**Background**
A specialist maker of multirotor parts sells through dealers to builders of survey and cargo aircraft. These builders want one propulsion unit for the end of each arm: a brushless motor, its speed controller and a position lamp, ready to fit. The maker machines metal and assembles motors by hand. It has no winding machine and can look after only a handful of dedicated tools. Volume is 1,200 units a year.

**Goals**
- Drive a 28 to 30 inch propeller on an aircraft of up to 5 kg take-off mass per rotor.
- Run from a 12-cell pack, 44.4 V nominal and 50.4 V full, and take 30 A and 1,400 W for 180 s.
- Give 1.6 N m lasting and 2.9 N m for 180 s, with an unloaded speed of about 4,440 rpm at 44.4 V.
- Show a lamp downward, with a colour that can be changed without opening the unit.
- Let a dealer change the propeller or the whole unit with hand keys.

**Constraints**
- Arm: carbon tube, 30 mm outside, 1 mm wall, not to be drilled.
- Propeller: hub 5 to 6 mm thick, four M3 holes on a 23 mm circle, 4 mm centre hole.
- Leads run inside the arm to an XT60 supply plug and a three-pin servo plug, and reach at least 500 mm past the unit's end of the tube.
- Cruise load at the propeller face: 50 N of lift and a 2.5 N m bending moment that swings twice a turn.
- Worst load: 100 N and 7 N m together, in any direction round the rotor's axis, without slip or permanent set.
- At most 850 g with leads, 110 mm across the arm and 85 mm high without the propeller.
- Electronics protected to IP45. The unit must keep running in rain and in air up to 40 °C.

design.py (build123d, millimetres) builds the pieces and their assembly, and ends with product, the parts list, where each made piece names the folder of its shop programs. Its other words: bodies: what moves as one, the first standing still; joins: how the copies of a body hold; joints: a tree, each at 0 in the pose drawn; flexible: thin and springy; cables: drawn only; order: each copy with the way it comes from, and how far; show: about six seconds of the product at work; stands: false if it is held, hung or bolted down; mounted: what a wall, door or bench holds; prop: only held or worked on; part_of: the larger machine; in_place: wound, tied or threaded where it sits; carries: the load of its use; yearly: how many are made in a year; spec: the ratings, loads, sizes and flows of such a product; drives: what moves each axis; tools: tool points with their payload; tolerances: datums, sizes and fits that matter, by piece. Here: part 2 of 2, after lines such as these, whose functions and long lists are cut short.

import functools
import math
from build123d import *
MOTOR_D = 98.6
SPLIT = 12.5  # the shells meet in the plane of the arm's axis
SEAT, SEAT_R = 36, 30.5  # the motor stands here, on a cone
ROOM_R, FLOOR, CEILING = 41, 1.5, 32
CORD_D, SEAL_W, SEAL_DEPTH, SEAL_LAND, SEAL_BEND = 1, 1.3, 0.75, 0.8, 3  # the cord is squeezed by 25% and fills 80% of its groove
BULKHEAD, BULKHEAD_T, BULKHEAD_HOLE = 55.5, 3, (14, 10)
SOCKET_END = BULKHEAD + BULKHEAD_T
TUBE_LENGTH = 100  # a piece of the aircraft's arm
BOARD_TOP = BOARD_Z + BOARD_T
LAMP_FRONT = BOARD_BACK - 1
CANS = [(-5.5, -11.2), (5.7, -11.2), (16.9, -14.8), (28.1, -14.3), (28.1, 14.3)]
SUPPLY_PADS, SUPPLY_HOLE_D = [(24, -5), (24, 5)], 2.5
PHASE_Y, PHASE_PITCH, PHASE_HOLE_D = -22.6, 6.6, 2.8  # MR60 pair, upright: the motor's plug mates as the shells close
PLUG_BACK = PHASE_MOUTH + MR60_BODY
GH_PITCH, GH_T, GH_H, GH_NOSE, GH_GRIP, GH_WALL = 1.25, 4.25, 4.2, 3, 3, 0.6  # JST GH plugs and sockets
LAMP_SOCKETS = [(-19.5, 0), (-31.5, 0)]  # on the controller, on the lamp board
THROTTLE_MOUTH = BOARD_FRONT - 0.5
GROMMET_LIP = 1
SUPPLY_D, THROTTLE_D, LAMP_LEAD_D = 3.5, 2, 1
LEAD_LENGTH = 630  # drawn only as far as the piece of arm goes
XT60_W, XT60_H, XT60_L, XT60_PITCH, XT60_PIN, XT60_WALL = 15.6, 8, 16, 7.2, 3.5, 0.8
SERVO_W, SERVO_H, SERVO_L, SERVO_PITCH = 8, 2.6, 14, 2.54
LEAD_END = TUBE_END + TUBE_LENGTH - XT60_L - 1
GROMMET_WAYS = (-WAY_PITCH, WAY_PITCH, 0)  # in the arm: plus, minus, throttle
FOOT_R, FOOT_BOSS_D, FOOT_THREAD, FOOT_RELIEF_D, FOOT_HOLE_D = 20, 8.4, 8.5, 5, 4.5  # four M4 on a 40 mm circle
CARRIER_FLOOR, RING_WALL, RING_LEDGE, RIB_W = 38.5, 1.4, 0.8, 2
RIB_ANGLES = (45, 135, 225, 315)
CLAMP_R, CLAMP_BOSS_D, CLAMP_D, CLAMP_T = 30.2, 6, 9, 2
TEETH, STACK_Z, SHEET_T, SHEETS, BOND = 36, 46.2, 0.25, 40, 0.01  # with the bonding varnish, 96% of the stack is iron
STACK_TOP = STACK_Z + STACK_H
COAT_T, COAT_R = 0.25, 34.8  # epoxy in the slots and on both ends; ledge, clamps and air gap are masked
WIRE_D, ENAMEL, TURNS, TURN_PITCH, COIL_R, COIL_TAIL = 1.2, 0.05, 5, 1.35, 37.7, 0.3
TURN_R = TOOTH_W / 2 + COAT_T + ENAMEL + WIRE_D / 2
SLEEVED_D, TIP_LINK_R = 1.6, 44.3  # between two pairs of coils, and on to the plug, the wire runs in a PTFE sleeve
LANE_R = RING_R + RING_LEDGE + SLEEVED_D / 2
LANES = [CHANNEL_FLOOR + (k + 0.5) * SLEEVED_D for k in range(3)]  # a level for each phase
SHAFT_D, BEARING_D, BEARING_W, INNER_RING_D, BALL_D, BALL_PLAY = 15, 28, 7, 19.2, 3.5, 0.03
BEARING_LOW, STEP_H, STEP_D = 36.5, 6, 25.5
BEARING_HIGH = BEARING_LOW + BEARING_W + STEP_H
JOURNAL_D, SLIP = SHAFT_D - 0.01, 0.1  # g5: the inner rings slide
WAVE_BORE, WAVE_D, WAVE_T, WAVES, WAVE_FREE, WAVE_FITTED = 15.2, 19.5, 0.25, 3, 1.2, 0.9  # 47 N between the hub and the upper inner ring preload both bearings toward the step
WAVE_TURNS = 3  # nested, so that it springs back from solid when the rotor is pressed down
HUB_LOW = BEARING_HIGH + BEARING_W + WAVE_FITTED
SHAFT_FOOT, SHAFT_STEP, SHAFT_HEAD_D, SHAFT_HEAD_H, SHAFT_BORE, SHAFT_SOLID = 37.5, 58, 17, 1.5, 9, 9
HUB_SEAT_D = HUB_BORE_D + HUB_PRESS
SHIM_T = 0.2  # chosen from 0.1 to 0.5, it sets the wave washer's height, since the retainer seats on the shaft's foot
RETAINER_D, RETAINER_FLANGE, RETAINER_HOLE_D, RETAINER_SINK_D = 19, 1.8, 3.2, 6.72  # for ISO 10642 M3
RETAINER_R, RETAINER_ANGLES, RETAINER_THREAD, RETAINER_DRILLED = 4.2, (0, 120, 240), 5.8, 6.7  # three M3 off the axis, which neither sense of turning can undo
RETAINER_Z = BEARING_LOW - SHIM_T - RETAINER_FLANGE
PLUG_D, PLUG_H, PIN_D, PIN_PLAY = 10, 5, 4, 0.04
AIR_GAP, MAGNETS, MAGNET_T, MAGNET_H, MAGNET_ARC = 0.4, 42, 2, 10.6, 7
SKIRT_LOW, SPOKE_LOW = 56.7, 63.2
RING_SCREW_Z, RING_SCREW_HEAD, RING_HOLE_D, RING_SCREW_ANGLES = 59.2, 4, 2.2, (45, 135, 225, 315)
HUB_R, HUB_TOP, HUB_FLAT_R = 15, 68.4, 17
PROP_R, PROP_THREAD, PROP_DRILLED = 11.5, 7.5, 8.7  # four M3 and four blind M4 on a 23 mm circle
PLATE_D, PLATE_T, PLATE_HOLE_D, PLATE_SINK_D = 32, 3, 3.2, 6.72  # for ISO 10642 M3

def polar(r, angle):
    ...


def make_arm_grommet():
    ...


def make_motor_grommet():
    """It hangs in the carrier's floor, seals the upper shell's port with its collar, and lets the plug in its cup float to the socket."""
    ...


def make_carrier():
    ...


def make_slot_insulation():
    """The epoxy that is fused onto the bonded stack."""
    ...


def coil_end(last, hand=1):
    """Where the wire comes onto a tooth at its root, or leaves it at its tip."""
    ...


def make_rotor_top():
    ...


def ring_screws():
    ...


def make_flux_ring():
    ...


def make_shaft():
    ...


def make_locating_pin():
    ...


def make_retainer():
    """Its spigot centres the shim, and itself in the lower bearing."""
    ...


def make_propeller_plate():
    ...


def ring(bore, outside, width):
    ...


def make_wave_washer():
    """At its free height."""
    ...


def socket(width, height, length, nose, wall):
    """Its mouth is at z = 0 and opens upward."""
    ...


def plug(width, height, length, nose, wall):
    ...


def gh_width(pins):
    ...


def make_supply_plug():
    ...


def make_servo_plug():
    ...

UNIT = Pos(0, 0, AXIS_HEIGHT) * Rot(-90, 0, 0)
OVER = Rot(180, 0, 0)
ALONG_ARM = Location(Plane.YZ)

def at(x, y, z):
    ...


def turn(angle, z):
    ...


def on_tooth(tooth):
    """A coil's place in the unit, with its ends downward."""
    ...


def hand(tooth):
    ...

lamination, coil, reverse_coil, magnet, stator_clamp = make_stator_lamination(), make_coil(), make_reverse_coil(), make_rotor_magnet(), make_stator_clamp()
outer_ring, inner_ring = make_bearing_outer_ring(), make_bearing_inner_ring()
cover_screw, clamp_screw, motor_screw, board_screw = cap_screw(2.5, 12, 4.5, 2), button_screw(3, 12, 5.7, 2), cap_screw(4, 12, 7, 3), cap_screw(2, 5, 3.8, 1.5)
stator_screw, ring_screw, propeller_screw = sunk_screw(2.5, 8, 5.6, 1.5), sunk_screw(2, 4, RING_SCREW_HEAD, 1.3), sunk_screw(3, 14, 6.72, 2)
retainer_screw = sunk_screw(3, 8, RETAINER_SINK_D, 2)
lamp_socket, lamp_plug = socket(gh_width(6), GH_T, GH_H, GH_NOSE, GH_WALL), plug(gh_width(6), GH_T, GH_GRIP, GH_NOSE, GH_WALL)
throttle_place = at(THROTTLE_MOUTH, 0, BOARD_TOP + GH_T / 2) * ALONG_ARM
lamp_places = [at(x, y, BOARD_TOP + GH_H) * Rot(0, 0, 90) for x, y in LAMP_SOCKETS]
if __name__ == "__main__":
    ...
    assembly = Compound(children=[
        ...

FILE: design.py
        *[place * lamp_plug for place in lamp_places],  # Lamp plug
        throttle_place * socket(gh_width(3), GH_T, GH_H, GH_NOSE, GH_WALL),  # Throttle socket-1
        throttle_place * plug(gh_width(3), GH_T, GH_GRIP, GH_NOSE, GH_WALL),  # Throttle plug-1
        at(BULKHEAD, 0, SPLIT) * ALONG_ARM * make_arm_grommet(),  # Arm grommet-1
        at(LEAD_END, 0, SPLIT + XT60_H / 2) * ALONG_ARM * make_supply_plug(),  # Supply plug-1
        at(LEAD_END, 0, SPLIT - 2 * SERVO_H) * ALONG_ARM * make_servo_plug(),  # Servo plug-1
        UNIT * make_carrier(),  # Carrier-1
        at(0, PHASE_Y, SEAT) * make_motor_grommet(),  # Motor grommet-1
        *[at(*polar(FOOT_R, a), CEILING) * OVER * motor_screw for a in RIB_ANGLES],  # Motor screw
        *[at(0, 0, STACK_Z + BOND / 2 + k * (SHEET_T + BOND)) * lamination for k in range(SHEETS)],  # Stator lamination
        at(0, 0, STACK_Z) * make_slot_insulation(),  # Slot insulation-1
        *[UNIT * on_tooth(k) * coil for k in range(TEETH) if hand(k) > 0],  # Coil
        *[UNIT * on_tooth(k) * reverse_coil for k in range(TEETH) if hand(k) < 0],  # Reverse coil
        *[at(*polar(CLAMP_R, a), STACK_TOP) * stator_clamp for a in RIB_ANGLES],  # Stator clamp
        *[at(*polar(CLAMP_R, a), STACK_TOP + CLAMP_T) * stator_screw for a in RIB_ANGLES],  # Stator screw
        *[at(0, 0, z) * outer_ring for z in (BEARING_LOW, BEARING_HIGH)],  # Bearing outer ring
        *[at(0, 0, z) * inner_ring for z in (BEARING_LOW, BEARING_HIGH)],  # Bearing inner ring
        at(0, 0, HUB_LOW - (WAVE_FREE + WAVE_FITTED) / 2) * make_wave_washer(),  # Wave washer-1
        UNIT * make_shaft(),  # Shaft-1
        at(0, 0, BEARING_LOW - SHIM_T) * ring(SHAFT_D + SLIP, RETAINER_D, SHIM_T),  # Shim-1
        at(0, 0, RETAINER_Z) * make_retainer(),  # Retainer-1
        *[at(*polar(RETAINER_R, a), RETAINER_Z) * OVER * retainer_screw for a in RETAINER_ANGLES],  # Retainer screw
        UNIT * make_rotor_top(),  # Rotor top-1
        UNIT * make_flux_ring(),  # Flux ring-1
        *[UNIT * place * ring_screw for place in ring_screws()],  # Ring screw
        *[turn(k * 360 / MAGNETS, SKIRT_LOW - MAGNET_H) * magnet for k in range(0, MAGNETS, 2)],  # Rotor magnet
        *[turn(k * 360 / MAGNETS, SKIRT_LOW - MAGNET_H) * magnet for k in range(1, MAGNETS, 2)],  # South magnet
        at(0, 0, HUB_TOP - PLUG_H) * make_locating_pin(),  # Locating pin-1
        at(0, 0, HUB_TOP) * make_propeller_plate(),  # Propeller plate-1
        *[at(*polar(PROP_R, 90 * k), HUB_TOP + PLATE_T) * propeller_screw for k in range(4)],  # Propeller screw
    ])


def world(x, y, z):
    return [round(v, 3) for v in at(x, y, z).position]


def way(x, y, z):
    return [round(v, 3) for v in Vector(x, y, z).normalized().rotate(Axis.X, -90)]


def lead(d, finish, *points):
    """A cable through points of the unit, each with its heading."""
    return {"d": d, "finish": finish, "through": [["pod", world(*p), way(*heading)] for p, heading in points]}


def copies(name, count):
    return [f"{name}-{k + 1}" for k in range(count)]


def put(names, side, travel):
    return {"put": [names] if isinstance(names, str) else names, "from": way(*side), "travel": travel}


def tail(tooth, last=0):
    return (on_tooth(tooth) * Pos(coil_end(last, hand(tooth)))).position


def round_from(point, angle, r, z, outward=0):
    """A point that lies so many degrees on from another, with a heading round the axis that may lean outward."""
    ray = Vector(point.X, point.Y).normalized().rotate(Axis.Z, angle)
    return ray * r + Vector(0, 0, z), ray.rotate(Axis.Z, 90) + ray * outward


def tip_link(pair):
    """The wire crosses at the tips to a pair's second tooth, which so carries the current the other way round."""
    a, b = tail(2 * pair, 1), tail(2 * pair + 1, 1)
    return lead(WIRE_D, "copper", (a, BELOW), round_from(a, 180 / TEETH, TIP_LINK_R, STACK_Z - TURN_R), (b, ABOVE))


def root_link(first, second, lane):
    """From the root of one tooth down to its phase's level, round the carrier's ring, and up to the root of another."""
    a, b, z = tail(first), tail(second), LANES[lane]
    span, beside = Vector(a.X, a.Y).get_angle(Vector(b.X, b.Y)), LANE_R + SLEEVED_D
    along = [round_from(a, angle, LANE_R, z) for angle in (6, span / 2, span - 6) if span > 24] or [round_from(a, span / 2, LANE_R, z)]
    return lead(SLEEVED_D, "white plastic", (a, BELOW), round_from(a, 1, beside, z, -1.2), *along, round_from(b, -1, beside, z, 1.2), (b, ABOVE))


def phase_lead(lane):
    """A phase's first end: at the top level through the carrier's notch, and down through the grommet into the plug."""
    a, z = tail(2 * lane), LANES[-1]
    pin = Vector((lane - 1) * PHASE_PITCH, PHASE_Y, z)
    inward, bend = (pin - Vector(a.X, a.Y, z)).normalized(), z - CARRIER_FLOOR - GROMMET_LIP
    return lead(SLEEVED_D, "white plastic", (a, BELOW), (Vector(a.X, a.Y, z) + inward * (a.Z - z), inward), (pin - inward * bend, inward),
                (pin - Vector(0, 0, bend), BELOW), ((pin.X, pin.Y, PLUG_BACK), BELOW))


def supply_lead(pad, hole, finish):
    bend = 3.2 * SUPPLY_D
    through = [((x, hole, SPLIT), INBOARD) for x in (BULKHEAD - GROMMET_LIP, SOCKET_END + GROMMET_LIP)]
    return lead(SUPPLY_D, finish, ((*pad, BOARD_TOP), ABOVE), ((pad[0] + bend, 0.9 * pad[1], BOARD_TOP + bend), INBOARD), *through,
                ((LEAD_END, math.copysign(XT60_PITCH / 2, hole), SPLIT + XT60_H / 2), INBOARD))


ABOVE, BELOW, INBOARD = (0, 0, 1), (0, 0, -1), (1, 0, 0)
PAIRS = TEETH // 2
LAMP_PLUG_TOP = BOARD_TOP + GH_H + GH_GRIP
STACK = copies("Stator lamination", SHEETS)
WINDING = [*copies("Coil", TEETH // 2), *copies("Reverse coil", TEETH // 2)]
NORTH, SOUTH = copies("Rotor magnet", MAGNETS // 2), copies("South magnet", MAGNETS // 2)
ON_CONTROLLER = [*copies("Bulk capacitor", len(CANS)), "Phase socket-1", "Throttle socket-1", "Lamp socket-1"]
ROTOR = ["Rotor top-1", "Shaft-1", "Flux ring-1", "Wave washer-1", "Shim-1", "Retainer-1", "Locating pin-1", "Propeller plate-1",
         *copies("Bearing inner ring", 2), *copies("Retainer screw", 3), *copies("Ring screw", 4), *NORTH, *SOUTH, *copies("Propeller screw", 4)]
LOCKED = [("Retainer screw", 3, "Shaft-1"), ("Ring screw", 4, "Rotor top-1"), ("Stator screw", 4, "Carrier-1"), ("Motor screw", 4, "Carrier-1"),
          ("Motor screw", 4, "Upper shell-1"), ("Cover screw", 4, "Upper shell-1"), ("Board screw", 6, "Lower shell-1")]
BLACK = "#2c2c2e anodised"

product = {
    "name": "Integrated drone propulsion unit",
    "yearly": 1200,
    "pieces": {
        "Lower shell": {"folder": "lower_shell", "material": "aluminium 6061-T6", "finish": BLACK},
        "Upper shell": {"folder": "upper_shell", "material": "aluminium 6061-T6", "finish": BLACK},
        "Clamp cap": {"folder": "clamp_cap", "material": "aluminium 6061-T6", "finish": BLACK},
        "Lens": {"folder": "lens", "material": "PC", "finish": "translucent white plastic"},
        "Thermal pad": {"folder": "thermal_pad", "material": "silicone", "finish": "light blue rubber"},  # a soft, filled gap pad of 6 W/m K with a tacky face
        "Arm grommet": {"folder": "arm_grommet", "material": "silicone", "finish": "black rubber"},
        "Motor grommet": {"folder": "motor_grommet", "material": "silicone", "finish": "black rubber"},
        "Controller board": {"folder": "controller_board", "material": "FR4", "finish": "green plastic"},
        "Lamp board": {"folder": "lamp_board", "material": "FR4", "finish": "white plastic"},
        "Carrier": {"folder": "carrier", "material": "aluminium 7075-T6", "finish": BLACK},
        "Stator lamination": {"folder": "stator_lamination", "material": "electrical steel M270-35A", "finish": "steel"},
        # Each phase is one length of grade 2, class 180 enamelled wire, wound by hand on the coated stack. A copy is one tooth's turns, and the links between them are among the cables
        "Coil": {"folder": "coil", "material": "copper", "finish": "copper"},
        "Reverse coil": {"folder": "reverse_coil", "material": "copper", "finish": "copper"},
        "Stator clamp": {"folder": "stator_clamp", "material": "aluminium 6061-T6", "finish": BLACK},
        "Rotor top": {"folder": "rotor_top", "material": "aluminium 6061-T6", "finish": BLACK},
        "Flux ring": {"folder": "flux_ring", "material": "mild steel S235", "finish": "black paint"},
        "Shaft": {"folder": "shaft", "material": "stainless steel 420", "finish": "stainless steel"},
        "Locating pin": {"folder": "locating_pin", "material": "aluminium 7075-T6", "finish": "aluminium"},
        "Retainer": {"folder": "retainer", "material": "aluminium 7075-T6", "finish": BLACK},
        "Propeller plate": {"folder": "propeller_plate", "material": "aluminium 6061-T6", "finish": BLACK},
        "Slot insulation": {"bought": f"epoxy insulating powder, class H, fused on {COAT_T} thick", "material": "epoxy", "finish": "#3f7d45 paint", "grams": 5},
        "Rotor magnet": {"bought": "neodymium arc magnet N45SH 10.6 x 5.7 x 2, nickel plated, north pole inside", "material": "neodymium", "finish": "nickel", "grams": 0.9},
        "South magnet": {"bought": "neodymium arc magnet N45SH 10.6 x 5.7 x 2, nickel plated, south pole inside", "material": "neodymium", "finish": "nickel", "grams": 0.9},
        "Bearing outer ring": {"bought": "BEARING 6902"},  # 6902 ZZ C3, with its balls and shields drawn as part of this ring
        "Bearing inner ring": {"bought": "BEARING 6902"},
        "Wave washer": {"bought": f"nested bearing preload wave washer {WAVE_BORE} x {WAVE_D}, {WAVE_TURNS} turns of {WAVE_T}, three waves, {WAVE_FREE} free, 47 N at {WAVE_FITTED}",
                        "material": "stainless spring steel 301", "finish": "stainless steel", "flexible": True},
        "Shell seal": {"bought": f"silicone O-ring cord {CORD_D} mm, 50 Shore A, cut to length", "material": "silicone", "finish": "red rubber"},
        "Dowel": {"bought": "ISO2338 2.5x6", "finish": "stainless steel"},
        "Shim": {"bought": "shim washer 15 x 19 x 0.2", "material": "stainless steel 304", "finish": "stainless steel"},
        "Cover screw": {"bought": "ISO4762 M2.5x12", "finish": "blackened steel"},
        "Clamp screw": {"bought": "ISO7380 M3x12", "finish": "blackened steel"},
        "Motor screw": {"bought": "ISO4762 M4x12"},
        "Board screw": {"bought": "ISO4762 M2x5"},
        "Stator screw": {"bought": "ISO10642 M2.5x8"},
        "Retainer screw": {"bought": "ISO10642 M3x8", "finish": "stainless steel"},
        "Propeller screw": {"bought": "ISO10642 M3x14"},
        "Ring screw": {"bought": "countersunk socket screw DIN 7991 M2x4", "material": "stainless steel 304", "finish": "stainless steel",
                       "threads": [{"male": True, "d": 2, "pitch": 0.4, "from": [0, 0, -1], "to": [0, 0, -4]}]},
        "MOSFET": {"bought": "MOSFET BSC040N10NS5SC 100 V 4 mOhm, cooled through its metal top, 0.8 K/W", "finish": "black plastic", "grams": 0.1},
        "Bulk capacitor": {"bought": "hybrid polymer capacitor EEH-ZU1J121P 120 uF 63 V, 4.6 A ripple at 125 C, 10 x 12.5", "finish": "aluminium", "grams": 1.6},
        "Phase socket": {"bought": "MR60-M three-pin socket 40 A, upright on the board", "finish": "yellow plastic", "grams": 4.5},
        "Phase plug": {"bought": "MR60-F three-pin plug 40 A", "finish": "yellow plastic", "grams": 5},
        "Lamp socket": {"bought": "JST GH socket BM06B-GHS-TBT 1 A", "finish": "white plastic", "grams": 0.2},
        "Lamp plug": {"bought": "JST GH plug GHR-06V-S 1 A", "finish": "white plastic", "grams": 0.2},
        "Throttle socket": {"bought": "JST GH socket SM03B-GHS-TB 1 A", "finish": "white plastic", "grams": 0.15},
        "Throttle plug": {"bought": "JST GH plug GHR-03V-S 1 A", "finish": "white plastic", "grams": 0.1},
        # The leads on these two weigh about 40 g more, which isn't counted
        "Supply plug": {"bought": f"XT60-M plug 60 A on two 14 AWG silicone leads, {LEAD_LENGTH} long", "finish": "yellow plastic", "grams": 4},
        "Servo plug": {"bought": f"three-pin servo plug on a screened lead, {LEAD_LENGTH} long", "finish": "black plastic", "grams": 0.5},
        "Arm tube": {"bought": "carbon fibre tube 30 x 28", "material": "carbon fibre", "finish": "#3a3a3c plastic", "grams": 14, "prop": True},
    },
    "bodies": {"pod": ["Upper shell-1"], "rotor": ROTOR},
    "joins": [
        ["Lens-1", "Lower shell-1", "glue"],
        ["Thermal pad-1", "Lower shell-1", "glue"],
        *[[part, "Controller board-1", "solder"] for part in (*copies("MOSFET", 6), *ON_CONTROLLER)],
        ["Lamp socket-2", "Lamp board-1", "solder"],
        # The MR60 holds by its spring contacts, and each JST GH plug by a latch that isn't drawn
        *[[f"{kind} plug-{k}", f"{kind} socket-{k}", "press"] for kind, k in (("Phase", 1), ("Throttle", 1), ("Lamp", 1), ("Lamp", 2))],
        ["Phase plug-1", "Motor grommet-1", "press"],
        *[[name, "Lower shell-1", "press"] for name in copies("Dowel", 2)],
        *[[lower, upper, "glue"] for lower, upper in zip(["Carrier-1", *STACK], [*STACK, "Slot insulation-1"])],
        *[[name, "Slot insulation-1", "linked"] for name in WINDING],  # wound on its tooth
        *[[name, "Carrier-1", "press"] for name in copies("Bearing outer ring", 2)],
        *[[name, "Shaft-1", "press"] for name in ("Rotor top-1", "Locating pin-1")],
        *[["Arm tube-1", half, "clamp"] for half in ("Lower shell-1", "Clamp cap-1")],  # four M3, crosswise to 0.3 N m: 2,000 N hold 9 N m of roll
        # Medium thread locker, which also seals under the motor screws' heads; clamp and propeller screws get theirs when the unit is fitted to the aircraft
        *[[name, tapped_in, "glue"] for kind, count, tapped_in in LOCKED for name in copies(kind, count)],
        *[[name, "Flux ring-1", "glue"] for name in ("Rotor top-1", *NORTH, *SOUTH)],
    ],
    "joints": [{"name": "rotor", "type": "hinge", "on": "pod", "moves": "rotor", "at": world(0, 0, BEARING_HIGH), "axis": way(*ABOVE)}],
    # 60 turns a phase link 2.6 mWb, which is 100 rpm/V or 0.095 N m/A: 2.9 N m at 30 A for 180 s, and 4,440 rpm unloaded at 44.4 V
    "drives": [{"joint": "rotor", "by": ["Stator lamination-19", "Rotor magnet-1"], "rated": 1.6, "peak": 2.9, "speed": 4440 * 6, "brake": False}],
    "tools": [{"on": "Propeller plate-1", "at": world(0, 0, HUB_TOP), "payload_kg": 5}],
    "carries": [{"on": ["Propeller plate-1"], "newtons": 100, "way": way(*ABOVE)}],
    # Rails and what hangs on them
    #   44.4 V (50.4 full), 30 A, from the aircraft's 12-cell pack: XT60, two 14 AWG leads, J1 and J2, surge diode D4, bulk capacitors, three half bridges Q1 to Q6
    #     Five capacitors bear 23 A of ripple; the bridge draws 9 A at the rated torque and 16 A at most at the peak
    #     A switch reaches the heat sink by 7 K/W through its top and the pad. It stands 22 K over it at the unit's peak, and 50 K at 60 A
    #   12 V, 0.3 A, from converter U5: gate drivers U2 to U4, lamp and Hall switch
    #   3.3 V, 0.05 A, from regulator U6: microcontroller U1, shunt amplifiers U7 to U9, thermistor
    #   Motor: half bridges, MR60 J3, the winding's three ends; twelve coils a phase in series, in star. No brake and no encoder: the shunts give the rotor's angle
    #     Each 1 mOhm shunt is read by its amplifier through two leads of its own, from pad to pin: 20 mV an ampere at U1
    #   Lamp and Hall switch: Q7 to Q9 and U1, J5, six-wire ribbon, pin to like pin. Throttle: servo plug, screened lead, J4, U1
    #   Stop: the supply plug isolates the unit, and the drivers hold all six gates low unless U1 drives them. There is no fuse, as is usual in flight
    #   Commutation, the limits on current and heat, and the stop on a lost throttle pulse are U1's firmware, which is no part of this design
    "cables": [
        *[supply_lead(*row) for row in zip(SUPPLY_PADS, GROMMET_WAYS, ("red rubber", "black rubber"))],
        lead(THROTTLE_D, "white rubber", ((THROTTLE_MOUTH + GH_GRIP, 0, BOARD_TOP + GH_T / 2), INBOARD),
             *[((x, GROMMET_WAYS[2], SPLIT), INBOARD) for x in (BULKHEAD - GROMMET_LIP, SOCKET_END + GROMMET_LIP)], ((LEAD_END, 0, SPLIT - 2 * SERVO_H), INBOARD)),
        # A flat six-wire ribbon, drawn round at its thickness
        lead(LAMP_LEAD_D, "grey plastic", ((*LAMP_SOCKETS[0], LAMP_PLUG_TOP), ABOVE), ((LAMP_FRONT, 0, LAMP_PLUG_TOP + 6), (-1, 0, 0)), ((*LAMP_SOCKETS[1], LAMP_PLUG_TOP), BELOW)),
        *[phase_lead(lane) for lane in range(3)],
        *[tip_link(pair) for pair in range(PAIRS)],
        *[root_link(2 * pair + 1, 2 * pair + 6, pair % 3) for pair in range(PAIRS - 3)],
        root_link(31, 33, 0), root_link(33, 35, 1),  # the star point, the winding's only joint
    ],
    "order": [
        {"put": ["Upper shell-1"]},
        {"group": "motor", "steps": [
            {"put": ["Carrier-1"]},
            put(["Bearing outer ring-1", "Bearing inner ring-1"], BELOW, 15),
            put(["Bearing outer ring-2", "Bearing inner ring-2"], ABOVE, 15),
            {"group": "stator", "steps": [
                {"put": STACK[:1]},
                *[put(name, ABOVE, 5) for name in STACK[1:]],
                {"put": ["Slot insulation-1"], "in_place": "poured"},  # the hot stack is dipped in the powder
                {"put": WINDING, "in_place": "wound"}]},  # the links are laced together, and all is dipped in varnish and tested at 500 V
            put("@stator", ABOVE, 25),
            put(copies("Stator clamp", 4), ABOVE, 10),
            put(copies("Stator screw", 4), ABOVE, 15),
            put("Motor grommet-1", BELOW, 15),  # over the winding's three ends, which are then soldered into the plug
            put("Phase plug-1", BELOW, 10),
            {"group": "bell", "steps": [
                {"put": ["Rotor top-1"]},
                put("Shaft-1", ABOVE, 40),
                put("Locating pin-1", ABOVE, 10),
                put("Flux ring-1", BELOW, 15),
                *[put(name, (*polar(1, a), 0), 10) for name, a in zip(copies("Ring screw", 4), RING_SCREW_ANGLES)],
                put(NORTH, BELOW, 25),
                put(SOUTH, BELOW, 25),  # the bell is then balanced to G6.3, with epoxy putty in the ring below the magnets and under the rim
                put("Wave washer-1", BELOW, 25)]},  # grease holds it on the shaft
            put("@bell", ABOVE, 35),
            put("Shim-1", BELOW, 10),
            put("Retainer-1", BELOW, 10),
            put(copies("Retainer screw", 3), BELOW, 15)]},
        put("@motor", ABOVE, 25),
        put(copies("Motor screw", 4), BELOW, 35),
        put("Shell seal-1", BELOW, 5),
        {"group": "underside", "steps": [
            {"put": ["Lower shell-1"]},
            put(copies("Dowel", 2), ABOVE, 10),
            put("Lens-1", ABOVE, 20),
            {"group": "lamp", "steps": [{"put": ["Lamp board-1"]}, put("Lamp socket-2", ABOVE, 5)]},
            put("@lamp", ABOVE, 15),
            put("Thermal pad-1", ABOVE, 15),
            {"group": "controller", "steps": [
                {"put": ["Controller board-1"]},
                put(copies("MOSFET", 6), BELOW, 5),
                put(ON_CONTROLLER, ABOVE, 10),
                # The harness comes with its grommet threaded on and its plugs fitted; its two supply leads are soldered in here, on the bench
                put("Throttle plug-1", INBOARD, 6),
                put(["Arm grommet-1", "Supply plug-1", "Servo plug-1"], INBOARD, 25)]},
            put("@controller", ABOVE, 20),
            put(copies("Board screw", 6), ABOVE, 20),
            put(copies("Lamp plug", 2), ABOVE, 15)]},
        put("@underside", BELOW, 25),  # the phase socket meets its plug on the way, and the dowels line up the shells
        put(copies("Cover screw", 4), BELOW, 25),
        put("Arm tube-1", INBOARD, TUBE_LENGTH + 5),  # over the harness
        put("Clamp cap-1", ABOVE, 20),
        put(copies("Clamp screw", 4), ABOVE, 20),
        put("Propeller plate-1", ABOVE, 10),  # in use the propeller's hub, 5 to 6 thick, lies under it
        put(copies("Propeller screw", 4), ABOVE, 20),
    ],
    "show": [{"light": True, "seconds": 1}, {"move": {"rotor": 180}, "seconds": 1.5}, {"move": {"rotor": 1440}, "seconds": 3.5, "steady": True}],
    "tolerances": {"Shaft": {"features": [{"at": [HUB_SEAT_D / 2, 0, (SHAFT_STEP + HUB_TOP) / 2], "size": "h5"}]}},  # for a hub bored to HUB_BORE_D; with a wider bore the seat grows as much
    "stands": False,
    "mounted": ["Arm tube-1"],
    "part_of": "multirotor drone",
    "spec": {"size": [None, 76.9, MOTOR_D], "grams": 721, "volts": 44.4, "watts": 1400, "ip": 45},  # IP45 is the pod's; the motor is open, and its winding varnished
}
